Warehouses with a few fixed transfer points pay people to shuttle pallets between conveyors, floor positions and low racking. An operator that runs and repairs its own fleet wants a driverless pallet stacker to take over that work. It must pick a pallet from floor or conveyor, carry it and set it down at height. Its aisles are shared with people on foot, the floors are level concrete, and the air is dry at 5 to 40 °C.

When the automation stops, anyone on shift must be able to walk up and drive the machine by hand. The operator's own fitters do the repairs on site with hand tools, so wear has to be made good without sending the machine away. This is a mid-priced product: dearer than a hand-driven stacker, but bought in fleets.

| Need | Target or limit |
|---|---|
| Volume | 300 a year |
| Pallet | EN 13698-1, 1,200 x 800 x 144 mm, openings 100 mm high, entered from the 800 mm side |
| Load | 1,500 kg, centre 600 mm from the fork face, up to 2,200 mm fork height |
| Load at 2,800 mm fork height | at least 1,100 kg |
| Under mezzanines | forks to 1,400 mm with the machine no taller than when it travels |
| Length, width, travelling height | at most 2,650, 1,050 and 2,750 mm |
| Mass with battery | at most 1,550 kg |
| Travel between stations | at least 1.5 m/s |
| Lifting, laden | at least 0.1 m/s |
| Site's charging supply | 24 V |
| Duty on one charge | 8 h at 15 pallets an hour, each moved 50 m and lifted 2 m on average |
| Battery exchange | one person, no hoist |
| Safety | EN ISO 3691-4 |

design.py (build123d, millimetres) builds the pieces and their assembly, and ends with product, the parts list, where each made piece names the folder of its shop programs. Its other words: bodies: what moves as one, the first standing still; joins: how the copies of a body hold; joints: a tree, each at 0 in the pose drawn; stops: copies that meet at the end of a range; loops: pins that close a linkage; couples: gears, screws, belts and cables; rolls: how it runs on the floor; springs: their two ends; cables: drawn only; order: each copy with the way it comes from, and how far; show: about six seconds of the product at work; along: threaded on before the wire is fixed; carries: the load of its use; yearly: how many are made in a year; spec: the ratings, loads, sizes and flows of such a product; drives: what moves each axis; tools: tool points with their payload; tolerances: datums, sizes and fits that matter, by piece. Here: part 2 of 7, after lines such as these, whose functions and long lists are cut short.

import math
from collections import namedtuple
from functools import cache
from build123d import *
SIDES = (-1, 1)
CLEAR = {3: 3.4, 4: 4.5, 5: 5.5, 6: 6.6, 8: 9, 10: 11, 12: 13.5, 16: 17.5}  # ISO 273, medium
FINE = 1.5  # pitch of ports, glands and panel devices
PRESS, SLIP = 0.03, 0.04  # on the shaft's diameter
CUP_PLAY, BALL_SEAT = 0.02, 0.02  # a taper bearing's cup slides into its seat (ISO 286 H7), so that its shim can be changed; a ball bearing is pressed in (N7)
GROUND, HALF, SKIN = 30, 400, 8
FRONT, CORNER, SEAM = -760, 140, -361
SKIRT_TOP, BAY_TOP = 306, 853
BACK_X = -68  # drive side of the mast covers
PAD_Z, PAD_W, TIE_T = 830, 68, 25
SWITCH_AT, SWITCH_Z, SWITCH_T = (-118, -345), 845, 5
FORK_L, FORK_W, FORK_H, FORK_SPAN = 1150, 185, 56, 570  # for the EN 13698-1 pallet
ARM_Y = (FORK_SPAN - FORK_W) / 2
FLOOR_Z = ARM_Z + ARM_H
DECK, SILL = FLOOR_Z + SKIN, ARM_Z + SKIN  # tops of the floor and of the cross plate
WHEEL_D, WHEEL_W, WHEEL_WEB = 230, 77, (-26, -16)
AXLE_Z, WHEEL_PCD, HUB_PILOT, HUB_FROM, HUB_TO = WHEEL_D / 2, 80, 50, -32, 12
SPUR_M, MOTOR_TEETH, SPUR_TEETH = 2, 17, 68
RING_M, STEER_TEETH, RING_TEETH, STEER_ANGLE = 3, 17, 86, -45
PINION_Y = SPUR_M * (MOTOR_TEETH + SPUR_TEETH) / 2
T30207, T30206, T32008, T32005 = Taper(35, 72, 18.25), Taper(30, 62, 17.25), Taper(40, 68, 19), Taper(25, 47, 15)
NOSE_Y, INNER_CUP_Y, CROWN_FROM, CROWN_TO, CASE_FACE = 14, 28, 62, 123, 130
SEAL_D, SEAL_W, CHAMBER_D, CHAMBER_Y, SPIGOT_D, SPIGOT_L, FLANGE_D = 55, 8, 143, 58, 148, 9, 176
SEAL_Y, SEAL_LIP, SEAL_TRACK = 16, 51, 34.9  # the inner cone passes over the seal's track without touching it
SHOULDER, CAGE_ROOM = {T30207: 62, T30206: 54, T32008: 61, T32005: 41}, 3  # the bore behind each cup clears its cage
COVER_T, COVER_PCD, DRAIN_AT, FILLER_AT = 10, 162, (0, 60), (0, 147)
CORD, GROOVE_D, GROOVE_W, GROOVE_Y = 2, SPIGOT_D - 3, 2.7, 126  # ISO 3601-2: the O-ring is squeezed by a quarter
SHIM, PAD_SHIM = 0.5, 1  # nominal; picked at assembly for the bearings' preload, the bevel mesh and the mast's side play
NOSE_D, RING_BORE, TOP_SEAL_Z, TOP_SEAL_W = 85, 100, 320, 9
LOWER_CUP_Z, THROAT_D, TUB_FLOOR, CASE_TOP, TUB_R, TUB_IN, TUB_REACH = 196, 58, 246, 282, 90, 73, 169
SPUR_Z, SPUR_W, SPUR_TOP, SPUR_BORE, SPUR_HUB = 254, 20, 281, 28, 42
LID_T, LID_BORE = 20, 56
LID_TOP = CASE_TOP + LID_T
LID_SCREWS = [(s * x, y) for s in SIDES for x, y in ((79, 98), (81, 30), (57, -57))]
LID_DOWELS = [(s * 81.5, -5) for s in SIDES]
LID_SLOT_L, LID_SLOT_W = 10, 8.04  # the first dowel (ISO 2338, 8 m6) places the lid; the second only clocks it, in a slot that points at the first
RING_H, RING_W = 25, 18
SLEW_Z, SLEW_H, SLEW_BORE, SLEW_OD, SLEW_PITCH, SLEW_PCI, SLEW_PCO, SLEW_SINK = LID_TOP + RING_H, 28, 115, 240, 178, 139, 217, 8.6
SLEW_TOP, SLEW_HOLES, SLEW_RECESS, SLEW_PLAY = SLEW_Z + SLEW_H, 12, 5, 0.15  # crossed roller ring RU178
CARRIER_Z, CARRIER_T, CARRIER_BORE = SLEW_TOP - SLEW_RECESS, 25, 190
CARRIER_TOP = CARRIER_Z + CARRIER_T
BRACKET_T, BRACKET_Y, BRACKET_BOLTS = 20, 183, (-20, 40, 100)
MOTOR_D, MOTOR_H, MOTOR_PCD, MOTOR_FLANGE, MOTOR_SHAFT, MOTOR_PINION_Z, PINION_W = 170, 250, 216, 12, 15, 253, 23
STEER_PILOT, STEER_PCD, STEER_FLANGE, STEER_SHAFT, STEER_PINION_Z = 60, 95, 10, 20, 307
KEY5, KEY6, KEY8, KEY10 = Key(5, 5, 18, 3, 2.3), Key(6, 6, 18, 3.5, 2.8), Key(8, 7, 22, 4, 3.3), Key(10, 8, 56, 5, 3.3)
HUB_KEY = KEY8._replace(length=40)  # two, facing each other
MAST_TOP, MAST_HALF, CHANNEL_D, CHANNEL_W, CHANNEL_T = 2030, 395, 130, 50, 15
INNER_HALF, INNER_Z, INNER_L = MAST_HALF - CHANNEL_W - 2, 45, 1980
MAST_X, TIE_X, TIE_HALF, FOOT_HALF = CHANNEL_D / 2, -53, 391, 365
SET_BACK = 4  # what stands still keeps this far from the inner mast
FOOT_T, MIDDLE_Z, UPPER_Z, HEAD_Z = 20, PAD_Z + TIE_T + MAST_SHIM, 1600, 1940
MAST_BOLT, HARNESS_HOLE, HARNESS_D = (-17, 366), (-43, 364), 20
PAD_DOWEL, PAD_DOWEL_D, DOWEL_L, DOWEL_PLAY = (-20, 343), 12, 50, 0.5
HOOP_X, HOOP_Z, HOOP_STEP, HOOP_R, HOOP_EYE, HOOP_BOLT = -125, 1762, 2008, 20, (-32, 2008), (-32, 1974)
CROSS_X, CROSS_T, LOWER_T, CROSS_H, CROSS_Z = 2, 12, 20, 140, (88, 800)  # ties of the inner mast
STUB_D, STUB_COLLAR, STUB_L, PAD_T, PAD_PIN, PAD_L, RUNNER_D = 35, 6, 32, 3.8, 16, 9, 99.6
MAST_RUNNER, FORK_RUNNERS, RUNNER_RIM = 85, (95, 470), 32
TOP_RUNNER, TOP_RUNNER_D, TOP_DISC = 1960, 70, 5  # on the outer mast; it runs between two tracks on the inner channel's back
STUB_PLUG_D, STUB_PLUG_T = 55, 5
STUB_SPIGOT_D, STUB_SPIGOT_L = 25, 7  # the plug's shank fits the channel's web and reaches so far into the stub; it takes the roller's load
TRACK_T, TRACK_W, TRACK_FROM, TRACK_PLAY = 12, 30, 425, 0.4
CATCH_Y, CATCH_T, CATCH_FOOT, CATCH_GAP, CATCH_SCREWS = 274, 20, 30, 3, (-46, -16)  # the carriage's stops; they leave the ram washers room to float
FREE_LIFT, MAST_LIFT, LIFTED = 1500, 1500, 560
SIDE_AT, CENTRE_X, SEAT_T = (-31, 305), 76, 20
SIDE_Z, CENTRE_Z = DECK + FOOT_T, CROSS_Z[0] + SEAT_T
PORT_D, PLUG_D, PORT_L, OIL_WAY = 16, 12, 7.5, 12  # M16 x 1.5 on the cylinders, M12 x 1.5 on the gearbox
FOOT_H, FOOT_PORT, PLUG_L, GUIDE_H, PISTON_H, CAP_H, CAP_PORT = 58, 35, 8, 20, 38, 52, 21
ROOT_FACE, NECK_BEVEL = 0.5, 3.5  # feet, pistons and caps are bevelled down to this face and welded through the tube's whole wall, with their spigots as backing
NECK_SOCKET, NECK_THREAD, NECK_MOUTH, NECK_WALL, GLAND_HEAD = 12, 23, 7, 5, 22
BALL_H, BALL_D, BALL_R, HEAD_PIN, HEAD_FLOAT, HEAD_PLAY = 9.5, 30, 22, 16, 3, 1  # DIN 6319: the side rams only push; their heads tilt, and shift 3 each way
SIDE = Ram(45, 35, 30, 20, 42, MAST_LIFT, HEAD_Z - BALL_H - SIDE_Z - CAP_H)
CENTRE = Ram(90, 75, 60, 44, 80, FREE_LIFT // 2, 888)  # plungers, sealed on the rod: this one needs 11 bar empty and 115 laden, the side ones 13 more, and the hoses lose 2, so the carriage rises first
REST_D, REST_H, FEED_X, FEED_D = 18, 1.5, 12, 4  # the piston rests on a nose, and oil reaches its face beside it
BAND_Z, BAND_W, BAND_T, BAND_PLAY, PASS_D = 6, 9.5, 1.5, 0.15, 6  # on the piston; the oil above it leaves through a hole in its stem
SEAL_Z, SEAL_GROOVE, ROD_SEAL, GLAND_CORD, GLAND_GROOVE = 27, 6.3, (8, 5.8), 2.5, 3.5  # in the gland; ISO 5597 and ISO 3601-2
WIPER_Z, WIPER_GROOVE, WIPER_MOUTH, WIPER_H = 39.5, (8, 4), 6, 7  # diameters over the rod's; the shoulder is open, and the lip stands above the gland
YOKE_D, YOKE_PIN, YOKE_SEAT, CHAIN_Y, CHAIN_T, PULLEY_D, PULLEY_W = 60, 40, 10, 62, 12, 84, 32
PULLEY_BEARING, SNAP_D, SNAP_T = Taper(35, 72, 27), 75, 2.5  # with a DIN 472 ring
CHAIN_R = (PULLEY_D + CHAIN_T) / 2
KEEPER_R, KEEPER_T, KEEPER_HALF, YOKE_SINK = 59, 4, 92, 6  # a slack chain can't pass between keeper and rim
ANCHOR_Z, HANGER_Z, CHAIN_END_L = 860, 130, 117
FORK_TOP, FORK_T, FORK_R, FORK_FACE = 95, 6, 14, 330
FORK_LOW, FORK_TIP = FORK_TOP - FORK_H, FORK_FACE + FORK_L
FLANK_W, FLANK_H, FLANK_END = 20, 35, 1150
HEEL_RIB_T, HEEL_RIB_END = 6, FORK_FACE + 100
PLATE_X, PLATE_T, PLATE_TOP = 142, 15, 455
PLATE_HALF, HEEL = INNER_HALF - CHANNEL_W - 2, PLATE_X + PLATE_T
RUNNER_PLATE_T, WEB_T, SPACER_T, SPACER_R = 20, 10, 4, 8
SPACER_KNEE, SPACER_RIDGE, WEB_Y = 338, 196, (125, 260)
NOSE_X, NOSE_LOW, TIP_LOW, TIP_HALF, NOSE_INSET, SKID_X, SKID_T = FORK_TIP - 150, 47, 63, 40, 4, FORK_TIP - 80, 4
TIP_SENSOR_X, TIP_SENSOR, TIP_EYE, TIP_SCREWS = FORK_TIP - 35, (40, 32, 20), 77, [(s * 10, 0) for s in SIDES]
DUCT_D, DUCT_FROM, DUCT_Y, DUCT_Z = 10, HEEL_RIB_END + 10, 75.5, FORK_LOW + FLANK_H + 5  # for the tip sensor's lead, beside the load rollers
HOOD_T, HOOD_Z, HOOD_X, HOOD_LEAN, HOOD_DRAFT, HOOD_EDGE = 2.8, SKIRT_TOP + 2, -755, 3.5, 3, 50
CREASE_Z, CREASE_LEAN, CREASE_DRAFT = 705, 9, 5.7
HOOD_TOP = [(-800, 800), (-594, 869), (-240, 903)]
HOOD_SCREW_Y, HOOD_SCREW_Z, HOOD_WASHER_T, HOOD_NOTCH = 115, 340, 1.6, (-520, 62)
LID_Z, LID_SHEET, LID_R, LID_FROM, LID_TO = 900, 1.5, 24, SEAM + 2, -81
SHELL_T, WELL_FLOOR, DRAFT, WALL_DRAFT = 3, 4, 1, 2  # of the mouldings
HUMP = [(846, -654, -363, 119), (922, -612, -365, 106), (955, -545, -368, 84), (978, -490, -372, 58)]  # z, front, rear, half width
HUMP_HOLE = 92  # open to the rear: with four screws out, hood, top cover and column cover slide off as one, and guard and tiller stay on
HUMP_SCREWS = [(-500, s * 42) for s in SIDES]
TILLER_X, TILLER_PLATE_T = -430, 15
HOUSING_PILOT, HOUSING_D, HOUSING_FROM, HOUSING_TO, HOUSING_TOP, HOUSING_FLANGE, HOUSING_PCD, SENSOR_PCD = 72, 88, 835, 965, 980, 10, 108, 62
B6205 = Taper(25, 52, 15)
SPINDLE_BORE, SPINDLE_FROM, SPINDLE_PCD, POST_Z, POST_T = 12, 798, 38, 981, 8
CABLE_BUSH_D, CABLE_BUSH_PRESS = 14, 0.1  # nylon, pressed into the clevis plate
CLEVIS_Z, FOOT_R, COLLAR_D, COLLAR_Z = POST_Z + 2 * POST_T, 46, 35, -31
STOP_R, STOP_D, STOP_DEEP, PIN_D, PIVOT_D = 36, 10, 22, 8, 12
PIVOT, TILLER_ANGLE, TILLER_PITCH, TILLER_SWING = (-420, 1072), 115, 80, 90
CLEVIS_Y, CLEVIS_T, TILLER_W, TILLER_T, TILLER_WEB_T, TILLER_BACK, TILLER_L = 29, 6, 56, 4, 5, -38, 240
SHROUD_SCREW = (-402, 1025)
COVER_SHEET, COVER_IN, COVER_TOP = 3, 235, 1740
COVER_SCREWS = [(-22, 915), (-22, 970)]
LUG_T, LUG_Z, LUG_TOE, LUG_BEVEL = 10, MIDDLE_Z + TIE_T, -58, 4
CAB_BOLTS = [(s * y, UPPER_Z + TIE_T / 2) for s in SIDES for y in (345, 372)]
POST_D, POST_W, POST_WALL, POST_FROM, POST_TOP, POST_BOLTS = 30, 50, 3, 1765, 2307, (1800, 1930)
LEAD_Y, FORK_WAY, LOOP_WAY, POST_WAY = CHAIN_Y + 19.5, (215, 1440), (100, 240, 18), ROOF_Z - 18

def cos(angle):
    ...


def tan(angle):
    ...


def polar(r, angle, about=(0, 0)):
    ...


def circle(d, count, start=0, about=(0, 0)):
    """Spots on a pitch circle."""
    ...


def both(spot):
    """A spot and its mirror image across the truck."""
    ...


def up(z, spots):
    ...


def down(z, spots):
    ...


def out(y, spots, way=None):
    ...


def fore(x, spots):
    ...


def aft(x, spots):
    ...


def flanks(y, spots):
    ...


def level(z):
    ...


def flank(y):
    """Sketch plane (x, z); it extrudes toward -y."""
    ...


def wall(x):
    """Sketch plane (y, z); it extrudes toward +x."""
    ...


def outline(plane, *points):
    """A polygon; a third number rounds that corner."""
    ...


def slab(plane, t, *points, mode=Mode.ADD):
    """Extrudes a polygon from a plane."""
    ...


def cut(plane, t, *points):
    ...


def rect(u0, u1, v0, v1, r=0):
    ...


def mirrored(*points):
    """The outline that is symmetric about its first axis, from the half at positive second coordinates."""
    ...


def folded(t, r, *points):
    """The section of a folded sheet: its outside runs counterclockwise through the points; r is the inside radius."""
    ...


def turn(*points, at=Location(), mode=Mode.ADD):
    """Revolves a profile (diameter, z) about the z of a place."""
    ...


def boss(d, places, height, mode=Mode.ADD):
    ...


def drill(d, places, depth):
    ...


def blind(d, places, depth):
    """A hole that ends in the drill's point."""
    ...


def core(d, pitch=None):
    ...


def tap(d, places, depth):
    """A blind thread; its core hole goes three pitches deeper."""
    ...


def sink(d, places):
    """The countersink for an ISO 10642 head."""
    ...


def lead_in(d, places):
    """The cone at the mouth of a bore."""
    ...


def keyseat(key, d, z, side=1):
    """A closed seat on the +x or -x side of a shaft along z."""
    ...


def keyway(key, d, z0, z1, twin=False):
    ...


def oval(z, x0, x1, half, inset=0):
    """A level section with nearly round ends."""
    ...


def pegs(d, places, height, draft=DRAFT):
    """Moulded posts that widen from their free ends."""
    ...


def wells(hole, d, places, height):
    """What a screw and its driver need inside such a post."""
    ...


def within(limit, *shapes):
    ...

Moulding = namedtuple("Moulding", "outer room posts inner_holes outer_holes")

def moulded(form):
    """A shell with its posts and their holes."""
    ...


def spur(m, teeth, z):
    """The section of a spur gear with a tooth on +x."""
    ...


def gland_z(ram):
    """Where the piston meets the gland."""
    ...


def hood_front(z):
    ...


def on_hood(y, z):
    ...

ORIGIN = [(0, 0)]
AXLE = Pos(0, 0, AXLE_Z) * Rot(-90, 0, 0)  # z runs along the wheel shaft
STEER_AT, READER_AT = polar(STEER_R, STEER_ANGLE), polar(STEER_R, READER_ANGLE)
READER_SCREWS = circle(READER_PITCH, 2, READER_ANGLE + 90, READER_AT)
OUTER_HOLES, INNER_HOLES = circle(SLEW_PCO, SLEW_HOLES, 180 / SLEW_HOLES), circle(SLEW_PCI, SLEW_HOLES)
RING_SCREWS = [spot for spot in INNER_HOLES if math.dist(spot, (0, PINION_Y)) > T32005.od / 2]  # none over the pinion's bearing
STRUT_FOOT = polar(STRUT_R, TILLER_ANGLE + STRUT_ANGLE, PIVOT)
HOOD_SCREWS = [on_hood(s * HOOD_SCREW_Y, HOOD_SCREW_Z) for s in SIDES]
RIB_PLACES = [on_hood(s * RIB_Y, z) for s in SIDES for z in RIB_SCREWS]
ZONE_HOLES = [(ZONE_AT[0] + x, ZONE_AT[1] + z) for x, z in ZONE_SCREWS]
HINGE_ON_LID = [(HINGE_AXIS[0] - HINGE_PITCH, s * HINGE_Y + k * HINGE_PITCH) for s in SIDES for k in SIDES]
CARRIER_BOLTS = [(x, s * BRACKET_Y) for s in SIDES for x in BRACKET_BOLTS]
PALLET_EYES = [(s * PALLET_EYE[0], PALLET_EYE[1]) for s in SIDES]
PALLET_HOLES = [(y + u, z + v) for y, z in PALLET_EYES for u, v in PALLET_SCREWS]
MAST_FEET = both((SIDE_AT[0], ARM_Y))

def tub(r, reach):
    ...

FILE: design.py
def case_body(stock=0):
    """The gearbox case from outside, with draft from the plane x = 0, and with stock on the faces that are milled."""
    with BuildPart() as body:
        draft = 2 * bool(stock)
        turn((0, NOSE_Y - 1), (88, NOSE_Y - 1), (94, 46), (164, 49, 6), (166, 112), (FLANGE_D, 116), (FLANGE_D, CASE_FACE + 10), (0, CASE_FACE + 10), at=AXLE)
        slab(level(0), 230, (0, NOSE_Y - 0.9), (90, NOSE_Y + 1), (90, CASE_FACE + stock), (0, CASE_FACE + stock + draft), (-90, CASE_FACE + stock), (-90, NOSE_Y + 1), mode=Mode.INTERSECT)
        turn((0, AXLE_Z + 50), (84, AXLE_Z + 50), (86, TUB_FLOOR - 20), (88, TUB_FLOOR - 14), (100, TUB_FLOOR - 6), (0, TUB_FLOOR - 6), at=Pos(0, PINION_Y, 0))
        with BuildPart(mode=Mode.PRIVATE) as bowl:
            slab(level(TUB_FLOOR - 12), 70, *tub(TUB_R, TUB_REACH))
            slab(flank(200), 400, (0, TUB_FLOOR - 11), (TUB_R, TUB_FLOOR - 8), (TUB_R, CASE_TOP + stock), (0, CASE_TOP + stock + draft), (-TUB_R, CASE_TOP + stock), (-TUB_R, TUB_FLOOR - 8), mode=Mode.INTERSECT)
        add(bowl.part)
    return body.part


def case_room(stock=0, prints=0):
    """The inside of the gearbox case: as finished, or as cored."""
    with BuildPart() as room:
        nose, end, spigot, wheel_shim, pinion_shim = NOSE_Y - 2 - prints, CASE_FACE + 8 + prints, CASE_FACE - SPIGOT_L, INNER_CUP_Y - SHIM, LOWER_CUP_Z - SHIM
        wheel_seat, pinion_seat = (size.od - 2 * stock if stock else size.od + CUP_PLAY for size in (T30207, T32008))
        if stock:
            snout, mouth, throat = [(SEAL_LIP - 4, nose), (SEAL_LIP - 4, wheel_shim + stock)], [(CHAMBER_D, end)], [(THROAT_D, pinion_shim + stock)]
        else:
            snout = [(SEAL_LIP, nose), (SEAL_LIP, SEAL_Y), (SEAL_D, SEAL_Y), (SEAL_D, wheel_shim - CAGE_ROOM), (SHOULDER[T30207], wheel_shim - CAGE_ROOM), (SHOULDER[T30207], wheel_shim)]
            mouth = [(CHAMBER_D, spigot), (SPIGOT_D, spigot), (SPIGOT_D, end)]
            throat = [(THROAT_D, pinion_shim - CAGE_ROOM), (SHOULDER[T32008], pinion_shim - CAGE_ROOM), (SHOULDER[T32008], pinion_shim)]
        turn((0, nose), *snout, (wheel_seat, wheel_shim + stock), (wheel_seat, CHAMBER_Y), (CHAMBER_D, CHAMBER_Y, 4), *mouth, (0, end), at=AXLE)
        turn((0, AXLE_Z + 40), (THROAT_D, AXLE_Z + 40), *throat, (pinion_seat, pinion_shim + stock), (pinion_seat, TUB_FLOOR + 1), (0, TUB_FLOOR + 1), at=Pos(0, PINION_Y, 0))
        slab(level(TUB_FLOOR), CASE_TOP - TUB_FLOOR + 8 + prints, *tub(TUB_IN, PINION_Y + TUB_IN))
    return room.part


@cache
def make_gearbox_case():
    body, room = case_body(), case_room()
    with BuildPart() as case:
        add(body)
        add(room, mode=Mode.SUBTRACT)
        for d, y in ((SEAL_D, INNER_CUP_Y - SHIM - CAGE_ROOM), (T30207.od + CUP_PLAY, CHAMBER_Y), (SPIGOT_D, CASE_FACE)):
            lead_in(d, [AXLE * Pos(0, 0, y)])
        lead_in(T32008.od + CUP_PLAY, up(TUB_FLOOR, [(0, PINION_Y)]))
        tap(6, [AXLE * at for at in up(CASE_FACE, circle(COVER_PCD, 8, 22.5))], 12)
        tap(8, up(CASE_TOP, LID_SCREWS), 18)
        blind(8, up(CASE_TOP, LID_DOWELS), 14)
    return case.part


@cache
def make_gearbox_lid():  # above the oil; its face and its threads are sealed with anaerobic compound
    with BuildPart() as lid:
        seat, depth = down(CASE_TOP, [(0, PINION_Y)]), SPUR_TOP + T32005.width + SHIM - CASE_TOP
        slab(level(CASE_TOP), LID_T, *tub(TUB_R, TUB_REACH))
        drill(LID_BORE, up(LID_TOP, ORIGIN), LID_T)
        drill(T32005.od + CUP_PLAY, seat, depth)
        drill(SHOULDER[T32005], seat, depth + CAGE_ROOM)
        lead_in(T32005.od + CUP_PLAY, seat)
        drill(CLEAR[8], up(LID_TOP, LID_SCREWS), LID_T)
        drill(14, up(LID_TOP, LID_SCREWS), SLEW_SINK)
        drill(8, up(LID_TOP, RING_SCREWS + LID_DOWELS[:1]), LID_T)
        with BuildSketch(level(CASE_TOP)):
            with Locations(LID_DOWELS[1]):
                SlotOverall(LID_SLOT_L, LID_SLOT_W)
        extrude(amount=LID_T, mode=Mode.SUBTRACT)
        drill(PLUG_D, up(LID_TOP, [FILLER_AT]), LID_T)
    return lid.part


@cache
def make_gearbox_cover():
    with BuildPart() as cover:
        lip, seat, back = CASE_FACE - SPIGOT_L + 1, CROWN_TO + T30206.width + SHIM, CASE_FACE + COVER_T
        spigot, near, far = SPIGOT_D - 0.1, GROOVE_Y - GROOVE_W / 2, GROOVE_Y + GROOVE_W / 2
        turn((0, seat + CAGE_ROOM), (SHOULDER[T30206], seat + CAGE_ROOM), (SHOULDER[T30206], seat), (T30206.od + CUP_PLAY, seat), (T30206.od + CUP_PLAY, lip, 1), (spigot, lip, 1), (spigot, near), (GROOVE_D, near), (GROOVE_D, far),
             (spigot, far), (spigot, CASE_FACE), (FLANGE_D, CASE_FACE, 0.5), (FLANGE_D, back, 1), (96, back), (76, back + 10), (0, back + 10))
        drill(CLEAR[6], up(back, circle(COVER_PCD, 8, 22.5)), COVER_T)
        drill(PLUG_D, up(back, [DRAIN_AT]), back - lip)
    return cover.part


@cache
def make_wheel_shaft():
    with BuildPart() as shaft:
        nose, collar, end = HUB_FROM + 0.5, INNER_CUP_Y + T30207.width, CROWN_TO + T30206.width - 1.5
        turn((0, nose), (30 - SLIP, nose, 1), (30 - SLIP, HUB_TO), (SEAL_TRACK - 2, HUB_TO), (SEAL_TRACK, HUB_TO + 3), (SEAL_TRACK, INNER_CUP_Y - 1), (T30207.bore + 0.02, INNER_CUP_Y), (T30207.bore + 0.02, collar),
             (45, collar, 0.5), (45, CROWN_FROM, 0.5), (35 - SLIP, CROWN_FROM), (35 - SLIP, CROWN_TO - 0.5, 0.5), (T30206.bore + 0.02, CROWN_TO - 0.5), (T30206.bore + 0.02, end, 1), (0, end))
        for s in SIDES:
            keyseat(HUB_KEY, 30, (HUB_FROM + HUB_TO) / 2, s)
        keyseat(KEY10, 35, (CROWN_FROM + CROWN_TO) / 2)
        tap(10, down(nose, ORIGIN), 22)
    return shaft.part


@cache
def make_wheel_hub():
    with BuildPart() as hub:
        face = WHEEL_WEB[1]
        turn((30, HUB_FROM, 0.5), (HUB_PILOT - SLIP, HUB_FROM, 1), (HUB_PILOT - SLIP, face), (108, face, 0.5), (108, face + 15, 1), (56, face + 15), (52, HUB_TO), (30, HUB_TO, 0.5))
        keyway(HUB_KEY, 30, HUB_FROM, HUB_TO, twin=True)
        drill(10, down(face, circle(WHEEL_PCD, 5)), 15)
    return hub.part


def blank(m, teeth):
    return m * (teeth + 2)


def pinion_profile(m, teeth, bore):
    return [(bore, 0, 0.5), (blank(m, teeth), 0), (blank(m, teeth), PINION_W), (bore, PINION_W, 0.5)]


SPUR_PROFILE = [(SPUR_BORE, 0, 0.5), (blank(SPUR_M, SPUR_TEETH), 0), (blank(SPUR_M, SPUR_TEETH), SPUR_W), (SPUR_HUB, SPUR_W), (SPUR_HUB, SPUR_TOP - SPUR_Z, 0.5), (SPUR_BORE, SPUR_TOP - SPUR_Z, 0.5)]
RING_PROFILE = [(44, -4), (LID_BORE - SLIP, -4, 0.5), (LID_BORE - SLIP, 0), (165, 0, 0.5), (165, RING_H - RING_W - 1), (blank(RING_M, RING_TEETH), RING_H - RING_W - 1), (blank(RING_M, RING_TEETH), RING_H - 1),
                (165, RING_H - 1), (165, RING_H), (SLEW_BORE - SLIP, RING_H), (SLEW_BORE - SLIP, RING_H + 4, 0.5), (RING_BORE, RING_H + 4), (RING_BORE, 5), (44, 5)]


def gear(profile, m, teeth, key=None):
    """A turned blank with its teeth and keyway."""
    low, high = min(p[1] for p in profile), max(p[1] for p in profile)
    with BuildPart() as wheel:
        turn(*[(p[0] + 1, p[1]) if p[0] == blank(m, teeth) else p for p in profile])
        extrude(spur(m, teeth, low), amount=high - low, dir=(0, 0, 1), mode=Mode.INTERSECT)
        if key:
            keyway(key, profile[0][0], low, high)
    return wheel.part


@cache
def make_motor_pinion():
    return gear(pinion_profile(SPUR_M, MOTOR_TEETH, MOTOR_SHAFT), SPUR_M, MOTOR_TEETH, KEY5)


@cache
def make_spur_wheel():
    return gear(SPUR_PROFILE, SPUR_M, SPUR_TEETH, KEY8)


@cache
def make_steering_pinion():
    return gear(pinion_profile(RING_M, STEER_TEETH, STEER_SHAFT), RING_M, STEER_TEETH, KEY6)


@cache
def make_ring_gear():
    teeth = gear(RING_PROFILE, RING_M, RING_TEETH)
    with BuildPart() as ring:
        add(teeth)
        drill(CLEAR[8], up(RING_H, circle(SLEW_PCI, SLEW_HOLES, -STEER_ANGLE)), RING_H)
    return ring.part


@cache
def make_drive_carrier():
    with BuildPart() as plate:
        edge = BRACKET_Y + 14
        slab(level(CARRIER_Z), CARRIER_T, (170, -edge, 15), (170, -40, 20), (130, 20), (130, edge, 15), (-42, edge, 15), (-130, 70, 40), (-130, -50, 40), (-42, -edge, 15))
        drill(CARRIER_BORE, up(CARRIER_TOP, ORIGIN), CARRIER_T)
        drill(SLEW_OD + SLEW_PLAY, down(CARRIER_Z, ORIGIN), SLEW_RECESS)  # it centres the slewing ring on the motor's seat
        drill(STEER_PILOT, up(CARRIER_TOP, [STEER_AT, READER_AT]), CARRIER_T)
        drill(CLEAR[10], up(CARRIER_TOP, CARRIER_BOLTS), CARRIER_T)
        drill(8, up(CARRIER_TOP, OUTER_HOLES + circle(MOTOR_PCD, 4)), CARRIER_T)
        drill(6, up(CARRIER_TOP, circle(STEER_PCD, 4, 0, STEER_AT) + READER_SCREWS), CARRIER_T)
    return plate.part


# ---- Mast

def channel(length):
    with BuildPart() as rail:
        a, b = CHANNEL_D / 2, CHANNEL_D / 2 - CHANNEL_T
        slab(Plane.XY, length, (-a, 0), (a, 0), (a, CHANNEL_W), (b, CHANNEL_W), (b, CHANNEL_T), (-b, CHANNEL_T), (-b, CHANNEL_W), (-a, CHANNEL_W))
    return rail.part


@cache
def make_outer_channel():
    rail = channel(MAST_TOP - GROUND)
    with BuildPart() as upright:
        add(rail)
        seat = out(0, [(0, TOP_RUNNER - GROUND)], -1)
        drill(STUB_SPIGOT_D, seat, CHANNEL_T)
    return upright.part


@cache
def make_inner_channel():
    return channel(INNER_L)


@cache
def make_mast_track():
    with BuildPart() as track:
        slab(level(TRACK_FROM), INNER_Z + INNER_L - TRACK_FROM, *rect(-TRACK_T / 2, TRACK_T / 2, -TRACK_W / 2, TRACK_W / 2))
    return track.part


def tie_outline(half, rear, r):
    """It reaches the outer channels, and stands back from the inner ones."""
    step = MAST_HALF - CHANNEL_W
    return mirrored((-SET_BACK, step), (0, step), (0, half), (rear, half, r))


@cache
def make_foot_tie():
    with BuildPart() as tie:
        slab(level(DECK), FOOT_T, *tie_outline(FOOT_HALF, TIE_X, 5))
        drill(CLEAR[16], up(SIDE_Z, MAST_FEET), FOOT_T)
        drill(CLEAR[10], down(DECK, both(SIDE_AT)), FOOT_T)
        sink(10, down(DECK, both(SIDE_AT)))
    return tie.part


def loop_ways(z):
    """Notches for the hanging loops of the fork leads"""
    for s in SIDES:
        cut(level(z), TIE_T, *rect(-LOOP_WAY[2], TIE_T, s * LOOP_WAY[0], s * LOOP_WAY[1], 12))


@cache
def make_middle_tie():
    with BuildPart() as tie:
        slab(level(MIDDLE_Z), TIE_T, *tie_outline(MAST_HALF, BACK_X, 5))
        drill(SIDE.od + 1, up(MIDDLE_Z + TIE_T, both(SIDE_AT)), TIE_T)
        drill(CLEAR[16], up(MIDDLE_Z + TIE_T, both(MAST_BOLT)), TIE_T)
        drill(HARNESS_D, up(MIDDLE_Z + TIE_T, both(HARNESS_HOLE)), TIE_T)
        drill(PAD_DOWEL_D + DOWEL_PLAY, up(MIDDLE_Z + TIE_T, both((PAD_DOWEL[0] + DOWEL_PLAY / 2, PAD_DOWEL[1]))), TIE_T)
        loop_ways(MIDDLE_Z)
    return tie.part


@cache
def make_upper_tie():
    with BuildPart() as tie:
        slab(level(UPPER_Z), TIE_T, *tie_outline(TIE_HALF, BACK_X + COVER_SHEET, 6))
        drill(SIDE.od + 1, up(UPPER_Z + TIE_T, both(SIDE_AT)), TIE_T)
        tap(8, fore(BACK_X + COVER_SHEET, CAB_BOLTS), 18)
        loop_ways(UPPER_Z)
    return tie.part


@cache
def make_cover_lug():  # it is also the gusset between middle tie and channel; its foot is bevelled and welded through, clear of cover and bolt head
    with BuildPart() as lug:
        slab(flank(LUG_T / 2), LUG_T, (0, LUG_Z), (0, 990), (-34, 990, 8), (-44, LUG_Z + 25, 30), (LUG_TOE, LUG_Z + 8), (LUG_TOE, LUG_Z))
        chamfer(lug.faces().sort_by(Axis.Z)[0].edges().filter_by(Axis.X), LUG_BEVEL)
        drill(6, out(LUG_T / 2, COVER_SCREWS), LUG_T)
    return lug.part


@cache
def make_mast_hoop():
    with BuildPart() as hoop:
        slab(level(HOOP_Z), MAST_TOP - HOOP_Z, *folded(SKIN, HOOP_R, (0, MAST_HALF), (HOOP_X, MAST_HALF), (HOOP_X, -MAST_HALF), (0, -MAST_HALF)))
        cut(flank(HALF), 2 * HALF, (HOOP_X, HOOP_STEP), (-84, HOOP_STEP), (-62, MAST_TOP), (HOOP_X, MAST_TOP))
        drill(20, flanks(MAST_HALF, [HOOP_EYE]), SKIN)
        drill(CLEAR[10], flanks(MAST_HALF, [HOOP_BOLT]), SKIN)
        drill(8, fore(HOOP_X, [(0, z) for z in POST_BOLTS]), SKIN)
    return hoop.part

def cross_tie(t, z):
    with BuildPart() as tie:
        slab(wall(CROSS_X), t, *rect(CHANNEL_W - INNER_HALF, INNER_HALF - CHANNEL_W, z, z + CROSS_H))
    return tie.part


@cache
def make_lower_tie():  # the centre cylinder twists it
    return cross_tie(LOWER_T, CROSS_Z[0])


@cache
def make_inner_tie():
    return cross_tie(CROSS_T, CROSS_Z[1])


@cache
def make_head_tie():
    with BuildPart() as tie:
        slab(level(HEAD_Z), TIE_T, *mirrored((0, INNER_HALF), (-58, INNER_HALF, 15), (-100, 220, 40)))
        drill(HEAD_PIN + 2 * HEAD_FLOAT, up(HEAD_Z + TIE_T, both(SIDE_AT)), TIE_T)
        drill(10, up(HEAD_Z + TIE_T, [spot for x in CATCH_SCREWS for spot in both((x, CATCH_Y))]), TIE_T)
    return tie.part


@cache
def make_carriage_stop():  # it stands over the runner plate and keeps the carriage in the mast
    with BuildPart() as stop:
        foot, nose, top = HEAD_Z + TIE_T, FORK_RUNNERS[1] + RUNNER_RIM + FREE_LIFT + CATCH_GAP, INNER_Z + INNER_L
        slab(flank(CATCH_T / 2), CATCH_T, (-58, foot), (20, foot), (20, nose, 4), (MAST_X + 20, nose), (MAST_X + 20, top, 4), (-5, top, 4), (-5, foot + CATCH_FOOT, 2), (-58, foot + CATCH_FOOT, 3))
        drill(CLEAR[10], up(foot + CATCH_FOOT, [(x, 0) for x in CATCH_SCREWS]), CATCH_FOOT)
    return stop.part


@cache
def make_cylinder_seat():
    with BuildPart() as seat:
        slab(level(CROSS_Z[0]), SEAT_T, *mirrored((CROSS_X + LOWER_T, 110), (CENTRE_X + 48, 30, 15)))
        drill(CLEAR[10], down(CROSS_Z[0], [(CENTRE_X, 0)]), SEAT_T)
        sink(10, down(CROSS_Z[0], [(CENTRE_X, 0)]))
    return seat.part


@cache
def make_anchor_plate():
    with BuildPart() as plate:
        slab(level(ANCHOR_Z), SEAT_T, *mirrored((CROSS_X + CROSS_T, 100), (60, 85, 15), (CENTRE_X + 58, 24, 15)))
        drill(CENTRE.od + 0.5, up(ANCHOR_Z + SEAT_T, [(CENTRE_X, 0)]), SEAT_T)
        drill(CLEAR[12], up(ANCHOR_Z + SEAT_T, both((CENTRE_X - CHAIN_R, CHAIN_Y))), SEAT_T)
        drill(8, up(ANCHOR_Z + SEAT_T, both((CENTRE_X - CHAIN_R, LEAD_Y))), SEAT_T)
    return plate.part


@cache
def make_roller_stub():
    with BuildPart() as stub:
        turn((PAD_PIN, 0), (50, 0), (50, STUB_COLLAR, 0.5), (STUB_D + 0.02, STUB_COLLAR), (STUB_D + 0.02, STUB_L, 1), (PAD_PIN, STUB_L, 0.5))
    return stub.part


@cache
def make_top_stub():  # it sits on the stub plug, and the screw draws its disc flat against the web
    with BuildPart() as stub:
        floor = STUB_SPIGOT_L + 0.5
        turn((0, floor), (STUB_SPIGOT_D, floor), (STUB_SPIGOT_D, 0, 0.5), (TOP_RUNNER_D, 0, 1), (TOP_RUNNER_D, TOP_DISC, 0.5), (50, TOP_DISC), (50, STUB_COLLAR, 0.5), (STUB_D + 0.02, STUB_COLLAR), (STUB_D + 0.02, STUB_L, 1), (0, STUB_L))
        blind(PAD_PIN - 0.5, up(STUB_L, ORIGIN), PAD_L + 0.5)
        drill(PAD_PIN, up(STUB_L, ORIGIN), PAD_L)
        drill(12, down(0, ORIGIN), STUB_L)
    return stub.part


@cache
def make_stub_plug():
    """z = 0 under its head."""
    with BuildPart() as plug:
        shank, end = STUB_SPIGOT_D - SLIP, -CHANNEL_T - STUB_SPIGOT_L
        turn((CLEAR[12], end), (shank, end, 0.5), (shank, 0), (STUB_PLUG_D, 0, 0.5), (STUB_PLUG_D, STUB_PLUG_T, 1.5), (CLEAR[12], STUB_PLUG_T))
        sink(12, up(STUB_PLUG_T, ORIGIN))
    return plug.part


@cache
def make_thrust_pad():
    with BuildPart() as pad:
        turn((0, -PAD_L), (PAD_PIN + 0.08, -PAD_L, 1), (PAD_PIN + 0.08, 0), (44, 0), (44, PAD_T, 1.5), (0, PAD_T))
    return pad.part


# ---- Cylinders

def weld_bevel(od, spigot):
    return (od - spigot) / 2 - ROOT_FACE


def cylinder_foot(ram, angles):
    """It has a port at each of those angles."""
    with BuildPart() as foot:
        top, spigot = FOOT_H + PLUG_L, ram.bore - 0.2
        ports = [Rot(0, 0, a) * aft(ram.od / 2, [(0, FOOT_PORT)])[0] for a in angles]
        turn((0, 0), (ram.od, 0, 1), (ram.od, FOOT_H, weld_bevel(ram.od, spigot)), (spigot, FOOT_H), (spigot, top, 1), (0, top))
        tap(10, down(0, ORIGIN), 15)
        blind(OIL_WAY, up(top, ORIGIN), top - FOOT_PORT)
        drill(PORT_D, ports, 12)
        blind(core(PORT_D, FINE), ports, ram.od / 2 + 1)
        blind(FEED_D, up(top, [(FEED_X, 0)]), top - FOOT_PORT)
    return foot.part


def tube(od, bore, z0, z1):
    with BuildPart() as pipe:
        turn((bore, z0), (od, z0), (od, z1), (bore, z1))
    return pipe.part


def cylinder_barrel(ram):
    """The guide band runs in it, under oil. The bore is honed to H8; the long side barrels are bought so."""
    return tube(ram.od, ram.bore, FOOT_H, gland_z(ram) - 4)


def cylinder_neck(ram):
    """z = 0 where the gland begins; the mouth leads the O-ring in at 20 degrees."""
    with BuildPart() as neck:
        low, top, od, mouth = -4 - NECK_SOCKET, NECK_THREAD, ram.od + 2 * NECK_WALL, ram.thread + FINE
        turn((ram.od + 0.2, low, NECK_BEVEL), (od, low, 0.5), (od, top, 0.5), (mouth + 4 * tan(20), top), (mouth, top - 2), (mouth, top - NECK_MOUTH), (ram.thread, top - NECK_MOUTH), (ram.thread, -4), (ram.od + 0.2, -4))
    return neck.part


def cylinder_gland(ram):
    with BuildPart() as gland:
        bore, od, top, groove = ram.rod + 0.1, ram.od + 2 * NECK_WALL, NECK_THREAD + GLAND_HEAD, NECK_THREAD - NECK_MOUTH
        floor, land, seal, roof = ram.thread - GLAND_CORD, ram.thread + FINE - 0.1, ram.rod + ROD_SEAL[0], SEAL_Z + SEAL_GROOVE
        mouth, wiper, ledge = ram.rod + WIPER_MOUTH, ram.rod + WIPER_GROOVE[0], WIPER_Z + WIPER_GROOVE[1]
        turn((bore, 0, 0.5), (ram.thread, 0, 1), (ram.thread, groove), (floor, groove), (floor, groove + GLAND_GROOVE), (land, groove + GLAND_GROOVE), (land, NECK_THREAD), (od, NECK_THREAD), (od, top, 1), (mouth, top),
             (mouth, ledge), (wiper, ledge), (wiper, WIPER_Z), (bore, WIPER_Z, 0.5), (bore, roof), (seal, roof), (seal, SEAL_Z), (bore, SEAL_Z))
        blind(4, up(top, circle(od - 9, 2)), 5)  # for a pin spanner
    return gland.part


def cylinder_piston(ram):
    """It has no seal: it carries the guide band, and ends the stroke against the gland."""
    with BuildPart() as piston:
        od, floor, stem, plug, band = ram.bore - 0.6, ram.bore - BAND_PLAY - 2 * BAND_T, ram.rod - 0.4, ram.rod_bore - 0.2, BAND_Z + BAND_W + 0.2
        turn((OIL_WAY, 0, 1), (REST_D, 0), (REST_D, REST_H), (od, REST_H, 2), (od, BAND_Z), (floor, BAND_Z), (floor, band), (od, band), (od, GUIDE_H, 0.5), (stem, GUIDE_H), (stem, PISTON_H, weld_bevel(stem, plug)), (plug, PISTON_H),
             (plug, PISTON_H + PLUG_L, 1), (OIL_WAY, PISTON_H + PLUG_L))
        drill(PASS_D, aft(stem / 2, [(0, GUIDE_H + 5)]), stem / 2)
    return piston.part


def cylinder_ram(ram):
    return tube(ram.rod, ram.rod_bore, FOOT_H + PLUG_L + PISTON_H, ram.end)


def cylinder_cap(ram, pin, rise, screw, depth):
    """The rod seal passes over its port without touching it, and a cone of 15 degrees leads it on to the rod."""
    with BuildPart() as cap:
        foot, plug, od, top = ram.rod - 0.4, ram.rod_bore - 0.2, ram.rod - 2, CAP_H + rise
        bevel = weld_bevel(foot, plug)
        turn((0, -PLUG_L), (plug, -PLUG_L, 1), (plug, 0), (foot, 0, bevel), (foot, bevel + 1), (od, bevel + 4), (od, CAP_H, 1), (pin, CAP_H), (pin, top, 1), (0, top))
        tap(screw, up(top, ORIGIN), depth)
        blind(OIL_WAY, down(-PLUG_L, ORIGIN), PLUG_L + CAP_PORT)
        drill(PORT_D, aft(od / 2, [(0, CAP_PORT)]), 10)
        blind(core(PORT_D, FINE), aft(od / 2, [(0, CAP_PORT)]), od / 2 - 1)
    return cap.part


@cache
def make_side_foot():
    return cylinder_foot(SIDE, (0, 180))


@cache
def make_side_barrel():
    return cylinder_barrel(SIDE)


@cache
def make_side_neck():
    return cylinder_neck(SIDE)


@cache
def make_side_gland():
    return cylinder_gland(SIDE)


@cache
def make_side_piston():
    return cylinder_piston(SIDE)


@cache
def make_side_ram():
    return cylinder_ram(SIDE)


@cache
def make_side_cap():
    return cylinder_cap(SIDE, HEAD_PIN, BALL_H + TIE_T + HEAD_PLAY, 8, 16)


@cache
def make_centre_foot():
    return cylinder_foot(CENTRE, (0,))


@cache
def make_centre_barrel():
    return cylinder_barrel(CENTRE)


@cache
def make_centre_neck():
    return cylinder_neck(CENTRE)


@cache
def make_centre_gland():
    return cylinder_gland(CENTRE)


@cache
def make_centre_piston():
    return cylinder_piston(CENTRE)


@cache
def make_centre_ram():
    return cylinder_ram(CENTRE)


@cache
def make_centre_cap():
    return cylinder_cap(CENTRE, YOKE_PIN - 0.1, YOKE_SEAT + 2, 12, 20)


@cache
def make_yoke():
    """Along z; the ram meets it from -x."""
    with BuildPart() as yoke:
        seat, shoulder, clip = PULLEY_BEARING.bore + 0.02, CHAIN_Y - PULLEY_BEARING.width / 2, CHAIN_Y + PULLEY_BEARING.width / 2
        half = [(YOKE_D, shoulder - 8, 2), (44, shoulder - 8), (44, shoulder, 0.5), (seat, shoulder), (seat, clip), (33, clip), (33, clip + 1.6), (seat, clip + 1.6), (seat, clip + 6, 1), (0, clip + 6)]  # DIN 471 groove
        turn(*mirrored(*half))
        drill(YOKE_PIN, fore(-YOKE_D / 2, ORIGIN), YOKE_SEAT)
        drill(20, aft(YOKE_D / 2, ORIGIN), YOKE_SINK)
        drill(CLEAR[12], aft(YOKE_D / 2, ORIGIN), YOKE_D)
    return yoke.part


@cache
def make_chain_pulley():
    with BuildPart() as pulley:
        rim, a, b, od = PULLEY_D + 16, PULLEY_W / 2, PULLEY_BEARING.width / 2, PULLEY_BEARING.od - PRESS
        lead, floor = LEAD_Y - CHAIN_Y, 2 * CHAIN_R - 5
        turn((od - 6, -a), (rim, -a, 1), (rim, -11), (PULLEY_D, -11), (PULLEY_D, 11), (rim, 11), (rim, lead - 3.5), (floor, lead - 3.5), (floor, lead + 3.5), (rim, lead + 3.5), (rim, lead + 7.5, 1),
             (od, lead + 7.5, 1), (od, b + SNAP_T + 0.15), (SNAP_D, b + SNAP_T + 0.15), (SNAP_D, b), (od, b), (od, -b), (od - 6, -b))
    return pulley.part


@cache
def make_chain_keeper():
    """About the pulleys' axis."""
    with BuildPart() as keeper:
        top = KEEPER_R + KEEPER_T
        knee = (top * tan(22.5), top)
        edge = polar(45, -45, knee)
        slab(flank(KEEPER_HALF), 2 * KEEPER_HALF, *folded(KEEPER_T, KEEPER_T, edge, knee, (-knee[0], top), (-edge[0], edge[1])))
        drill(CLEAR[12], up(top, ORIGIN), KEEPER_T)
    return keeper.part


# ---- Carriage

@cache
def make_carriage_plate():
    with BuildPart() as plate:
        slab(wall(PLATE_X), PLATE_T, (-PLATE_HALF, FORK_LOW), (PLATE_HALF, FORK_LOW), (PLATE_HALF, PLATE_TOP, 10), (-PLATE_HALF, PLATE_TOP, 10))
        half, top = FORK_W / 2 - FORK_T - FLANK_W, FLOOR_Z + 5
        for s in SIDES:
            cut(wall(PLATE_X), PLATE_T, *rect(s * ARM_Y - half, s * ARM_Y + half, 0, top, 4))  # clears the support arm
            cut(wall(PLATE_X), PLATE_T, *rect(s * (ARM_Y - DUCT_Y - DUCT_D / 2), s * ARM_Y, DUCT_Z - DUCT_D / 2, top, 4))  # the tip sensor's lead passes beside the arm
            cut(wall(PLATE_X), PLATE_T, *rect(s * 30, s * 100, 200, 380, 25))  # access to the chain anchors; the strip between is the lift switch's target
        cut(wall(PLATE_X), PLATE_T, *rect(-20, 20, 0, 52, 6))  # clears the leads of scanner and lift switch
        drill(12, fore(PLATE_X, PALLET_EYES), PLATE_T)
        drill(4, fore(PLATE_X, PALLET_HOLES), PLATE_T)
    return plate.part


@cache
def make_runner_plate():
    with BuildPart() as plate:
        low, top = FORK_RUNNERS[0] - 40, FORK_RUNNERS[1] + RUNNER_RIM
        slab(flank(RUNNER_PLATE_T / 2), RUNNER_PLATE_T, (PLATE_X, low), (PLATE_X, PLATE_TOP - 10), (MAST_X + 35, top), (MAST_X - 40, top, 30), (MAST_X - 40, low, 30))
    return plate.part


@cache
def make_chain_hanger():
    with BuildPart() as lug:
        slab(level(HANGER_Z), TIE_T, *mirrored((PLATE_X, 16), (CENTRE_X + CHAIN_R - 15, 16, 14)))
        drill(CLEAR[12], up(HANGER_Z + TIE_T, [(CENTRE_X + CHAIN_R, 0)]), TIE_T)
    return lug.part


@cache
def make_fork():
    with BuildPart() as fork:
        half = FORK_W / 2
        slab(wall(HEEL), NOSE_X - HEEL, *folded(FORK_T, FORK_R, (half, FORK_LOW), (half, FORK_TOP), (-half, FORK_TOP), (-half, FORK_LOW)))
        cut(flank(half), FORK_W, (FLANK_END, FORK_LOW), (NOSE_X, FORK_LOW), (NOSE_X, NOSE_LOW))
    return fork.part


NOSE_CORNERS = [(NOSE_X + 2, -FORK_W / 2), (FORK_TIP, -TIP_HALF), (FORK_TIP, TIP_HALF), (NOSE_X + 2, FORK_W / 2)]


@cache
def make_nose_wall():  # it tapers from the fork's full width, and its lower edges rise toward the tip
    with BuildPart() as nose:
        section = folded(FORK_T, FORK_R, *NOSE_CORNERS)
        slab(level(TIP_LOW), FORK_TOP - FORK_T - TIP_LOW, *section)
        for s, root, corner in ((-1, *NOSE_CORNERS[:2]), (1, *NOSE_CORNERS[:1:-1])):
            side = Vector(corner) - Vector(root)
            flat = side.length - (FORK_R + FORK_T) * tan(side.get_angle(Vector(0, -s)) / 2)
            slab(Plane((*root, 0), side, side.cross(Vector(0, 0, 1))), s * FORK_T, (0, NOSE_LOW), (flat - FORK_T, TIP_LOW), (0, TIP_LOW))
        drill(12, aft(FORK_TIP, [(0, TIP_EYE)]), FORK_T)
    return nose.part


@cache
def make_nose_top():
    with BuildPart() as top:
        edge = folded(NOSE_INSET, FORK_R + FORK_T - NOSE_INSET, *NOSE_CORNERS)[4:]
        slab(level(FORK_TOP - FORK_T), FORK_T, *mirrored((NOSE_X, edge[0][1]), edge[1]))
        screws = up(FORK_TOP, [(TIP_SENSOR_X + x, y) for x, y in TIP_SCREWS])
        drill(CLEAR[5], screws, FORK_T)
        sink(5, screws)
    return top.part


@cache
def make_nose_skid():  # it shuts the nose under the sensor
    with BuildPart() as skid:
        slab(level(TIP_LOW), SKID_T, *folded(FORK_T, FORK_R, *NOSE_CORNERS)[4:])
        split(bisect_by=wall(SKID_X))
    return skid.part


@cache
def make_fork_duct():
    with BuildPart() as duct:
        boss(DUCT_D, aft(DUCT_FROM, [(0, DUCT_Z)]), NOSE_X - DUCT_FROM)
        drill(DUCT_D - 2, aft(NOSE_X, [(0, DUCT_Z)]), NOSE_X - DUCT_FROM)
    return duct.part


@cache
def make_fork_flank():
    with BuildPart() as bar:
        slab(wall(HEEL), FLANK_END - HEEL, *rect(-FLANK_W / 2, FLANK_W / 2, FORK_LOW, FORK_LOW + FLANK_H))
    return bar.part


@cache
def make_heel_rib():  # under a spacer web it joins the fork's top to the flank; both seams are welded from the fork's middle
    with BuildPart() as rib:
        slab(wall(HEEL), HEEL_RIB_END - HEEL, *rect(-HEEL_RIB_T / 2, HEEL_RIB_T / 2, FORK_LOW + FLANK_H, FORK_TOP - FORK_T))
    return rib.part


def spacer_section():
    return folded(SPACER_T, SPACER_R, (FORK_FACE, FORK_TOP), (FORK_FACE, SPACER_KNEE), (SPACER_RIDGE, PLATE_TOP), (HEEL, PLATE_TOP))


@cache
def make_spacer_web():
    with BuildPart() as web:
        slab(flank(WEB_T / 2), WEB_T, *spacer_section()[4:], (HEEL, FORK_TOP))
    return web.part


@cache
def make_spacer_cover():
    with BuildPart() as cover:
        half = WEB_Y[1] + WEB_T / 2
        slab(flank(half), 2 * half, *spacer_section())
        drill(16, aft(FORK_FACE, PALLET_EYES), SPACER_T)
    return cover.part


# ---- Hood and lid

def hood_walls(x, z, lean, half, draft, inset, side_lean):
    """Front and flanks as a block: at height z the front is at x, and the flanks are half wide at the seam."""
    sections = []
    for h in (200, 960):
        nose = x + (h - z) * tan(lean) + inset / cos(lean)
        width = [half - (SEAM - u) * tan(draft) - (h - z) * tan(side_lean) - inset / cos(draft) / cos(side_lean) for u in (-240, nose)]
        sections.append(outline(level(h), *mirrored((-240, width[0]), (nose, width[1], CORNER - 10 - inset))))
    with BuildPart() as block:
        loft(sections, ruled=True)
    return block.part


def hood_foot(inset):
    """The same below the crease, where the flanks stand plumb."""
    with BuildPart() as block:
        slab(level(200), 760, *mirrored(*[(u, HALF - (SEAM - u) * tan(HOOD_DRAFT) - inset / cos(HOOD_DRAFT)) for u in (-240, -800)]))
        split(bisect_by=Plane(on_hood(0, HOOD_Z)).offset(-inset), keep=Keep.BOTTOM)
        fillet(block.edges().filter_by(lambda edge: abs(edge.center().Z - 580) < 1).sort_by(Axis.X)[:2], CORNER - 10 - inset)
    return block.part


def hood_sky(lift):
    """All that lies above the hood's top."""
    arc = Edge.make_three_point_arc(*HOOD_TOP)
    with BuildPart() as sky:
        with BuildSketch(Plane.XZ):
            with Locations((-500, 950)):
                Rectangle(700, 400)
            with Locations(arc.arc_center):
                Circle(arc.radius + lift, mode=Mode.SUBTRACT)
        extrude(amount=HALF + 80, both=True)
    return sky.part


@cache
def hood_body(inset):
    crease = hood_front(CREASE_Z)
    lower = hood_foot(inset)
    upper = hood_walls(crease, CREASE_Z, CREASE_LEAN, HALF + 16, CREASE_DRAFT, inset, CREASE_LEAN)
    sky = hood_sky(-inset)
    with BuildPart() as shoulder:
        add(upper)
        add(sky, mode=Mode.SUBTRACT)
        top = shoulder.faces().filter_by(GeomType.CYLINDER).sort_by(Axis.Z)[-1]
        fillet([e for e in top.edges() if e.center().X < -250], HOOD_EDGE - inset)
    with BuildPart() as body:
        add(shoulder.part)
        add(lower, mode=Mode.INTERSECT)
        split(bisect_by=wall(-260), keep=Keep.BOTTOM)
        split(bisect_by=level(220))
    return body.part


HOOD_TRIM = [(FRONT + CORNER - 12, HOOD_Z), (-438, 340, 34), (-396, BAY_TOP - 1, 32), (SEAM - 1, BAY_TOP + 2)]


def hood_place(side):
    """Each flank is trimmed square to the opposite one."""
    return Pos(SEAM, side * HALF, 0) * Rot(0, 0, -side * HOOD_DRAFT) * Pos(-SEAM, 0, 0)


def hood_scrap(side):
    return outline(Plane(hood_place(side) * Location(Plane.XZ)), (HOOD_TRIM[0][0], HOOD_Z - 20), *HOOD_TRIM, (SEAM + 20, HOOD_TRIM[-1][1]), (SEAM + 20, HOOD_Z - 20))


HOOD_NICK = hood_place(1) * out(0, [[(a + b) / 2 for a, b in zip(*HOOD_TRIM[:2])]], 1)[0]  # half-round, in the far lower edge, where the scrap is drilled off


@cache
def make_hood():
    outer, inner = hood_body(0), hood_body(HOOD_T)
    with BuildPart() as hood:
        add(outer)
        add(inner, mode=Mode.SUBTRACT)
        split(bisect_by=level(HOOD_Z))
        split(bisect_by=wall(SEAM - 1), keep=Keep.BOTTOM)
        for s in SIDES:
            extrude(hood_scrap(s), amount=60, both=True, mode=Mode.SUBTRACT)
        cut(level(BAY_TOP - 20), 100, *mirrored((SEAM, HOOD_NOTCH[1]), (*HOOD_NOTCH, 12)))
        drill(12, [HOOD_NICK], 40)
        drill(CLEAR[6], [at * Pos(0, 0, 1) for at in HOOD_SCREWS + RIB_PLACES], HOOD_T + 2)
    return hood.part


def hump_body(inset):
    rows = [(z - inset * (z == HUMP[-1][0]), *rest) for z, *rest in HUMP]
    with BuildPart() as body:
        loft([oval(*row, inset) for row in rows])
    return body.part


@cache
def top_cover_form():
    inner, screws, height = hump_body(SHELL_T + 0.5), up(BAY_TOP, HUMP_SCREWS), POST_Z - BAY_TOP
    with BuildPart() as room:
        add(inner)
        with BuildSketch(level(POST_Z)) as gate:
            with Locations((TILLER_X + 50, 0)):
                SlotCenterToCenter(100, HUMP_HOLE)
        extrude(gate.sketch, amount=POST_Z - HUMP[0][0], dir=(0, 0, -1), taper=-DRAFT)
    return Moulding(within(hood_sky(0.2), hump_body(0)), room.part, within(hump_body(1.5), pegs(15, screws, height)), [], [wells(CLEAR[5], 10, screws, height)])


@cache
def make_top_cover():
    return moulded(top_cover_form())


@cache
def make_battery_lid():
    with BuildPart() as lid:
        flat, r = HALF - LID_R - LID_SHEET, 2 * LID_SHEET
        slab(wall(LID_FROM + r + 3), LID_TO - LID_FROM - r - 3, *folded(LID_SHEET, LID_R, (HALF, BAY_TOP), (HALF, LID_Z), (-HALF, LID_Z), (-HALF, BAY_TOP)))
        slab(flank(flat - 2), 2 * flat - 4, *folded(LID_SHEET, LID_SHEET, (LID_FROM + 20, LID_Z), (LID_FROM, LID_Z), (LID_FROM, LID_Z - 25)))
        cut(level(LID_Z - 5), 10, (LID_TO, SWITCH_AT[1] - 22), (LID_TO, SWITCH_AT[1] + 22), (SWITCH_AT[0] - 26, SWITCH_AT[1] + 22, 20), (SWITCH_AT[0] - 26, SWITCH_AT[1] - 22, 20))
        cut(level(LID_Z - 5), 10, *rect(-325, -297, 150, 260, 13))  # finger slot
        drill(CLEAR[5], up(LID_Z, HINGE_ON_LID), LID_SHEET)
    return lid.part


# ---- Tiller

@cache
def make_tiller_housing():
    with BuildPart() as housing:
        seat, low, high = B6205.od - BALL_SEAT, HOUSING_FROM + B6205.width, HOUSING_TO - B6205.width
        rim, deck = HOUSING_PCD + 16, BAY_TOP + HOUSING_FLANGE
        turn((seat, HOUSING_FROM, 0.5), (HOUSING_PILOT, HOUSING_FROM, 1), (HOUSING_PILOT, BAY_TOP), (rim, BAY_TOP, 0.5), (rim, deck, 1), (HOUSING_D, deck), (HOUSING_D, HOUSING_TOP, 1),
             (B6205.od + 1, HOUSING_TOP, 0.5), (B6205.od + 1, HOUSING_TO + 1), (seat, HOUSING_TO), (seat, high), (45, high), (45, low), (seat, low))
        drill(CLEAR[8], up(BAY_TOP + HOUSING_FLANGE, circle(HOUSING_PCD, 4, 45)), HOUSING_FLANGE)
        blind(STOP_D, up(HOUSING_TOP, [(STOP_R, 0)]), STOP_DEEP + 1)
        tap(4, down(HOUSING_FROM, circle(SENSOR_PCD, 2, 90)), 10)
    return housing.part


@cache
def make_tiller_spindle():
    with BuildPart() as spindle:
        d, clip = B6205.bore - 0.01, HOUSING_FROM
        turn((SPINDLE_BORE, SPINDLE_FROM, 1), (d, SPINDLE_FROM, 1), (d, clip - 1.3), (23.9, clip - 1.3), (23.9, clip), (d, clip), (d, HOUSING_TO), (31, HOUSING_TO), (31, HOUSING_TO + 2),
             (52, HOUSING_TO + 2, 0.5), (52, POST_Z, 0.5), (SPINDLE_BORE, POST_Z, 1))  # DIN 471 groove
        drill(6, up(POST_Z, circle(SPINDLE_PCD, 4, 45)), POST_Z - HOUSING_TO - 2)
    return spindle.part


def clevis_disc(z, bore):
    boss(2 * FOOT_R, up(z, ORIGIN), POST_T)
    drill(bore, up(z + POST_T, ORIGIN), POST_T)
    drill(CLEAR[6], up(z + POST_T, circle(SPINDLE_PCD, 4, 45)), POST_T)


@cache
def make_tiller_foot():
    with BuildPart() as foot:
        clevis_disc(POST_Z, CABLE_BUSH_D + 1)
        with BuildSketch(level(POST_Z)):  # the ends of this slot stop the swing
            SlotArc(Edge.make_three_point_arc(*[polar(STOP_R, a) for a in (0.4 - TILLER_SWING, 0, TILLER_SWING - 0.4)]), STOP_D + 0.5)
        extrude(amount=POST_T, mode=Mode.SUBTRACT)
    return foot.part


@cache
def make_clevis_plate():
    with BuildPart() as plate:
        clevis_disc(POST_Z + POST_T, CABLE_BUSH_D)
    return plate.part


@cache
def make_tiller_cheek():
    with BuildPart() as cheek:
        slab(flank(CLEVIS_T / 2), CLEVIS_T, (TILLER_X - 28, CLEVIS_Z), (TILLER_X + 28, CLEVIS_Z), (PIVOT[0] + 27, SHROUD_SCREW[1], 20), (PIVOT[0] + 22, PIVOT[1] + 20, 18), (PIVOT[0] - 22, PIVOT[1] + 20, 18))
        drill(PIVOT_D, out(CLEVIS_T / 2, [PIVOT]), CLEVIS_T)
        drill(PIN_D, out(CLEVIS_T / 2, [STRUT_FOOT]), CLEVIS_T)
        drill(5, out(CLEVIS_T / 2, [SHROUD_SCREW]), CLEVIS_T)
        drill(CLEAR[3], out(CLEVIS_T / 2, ZONE_HOLES), CLEVIS_T)
    return cheek.part
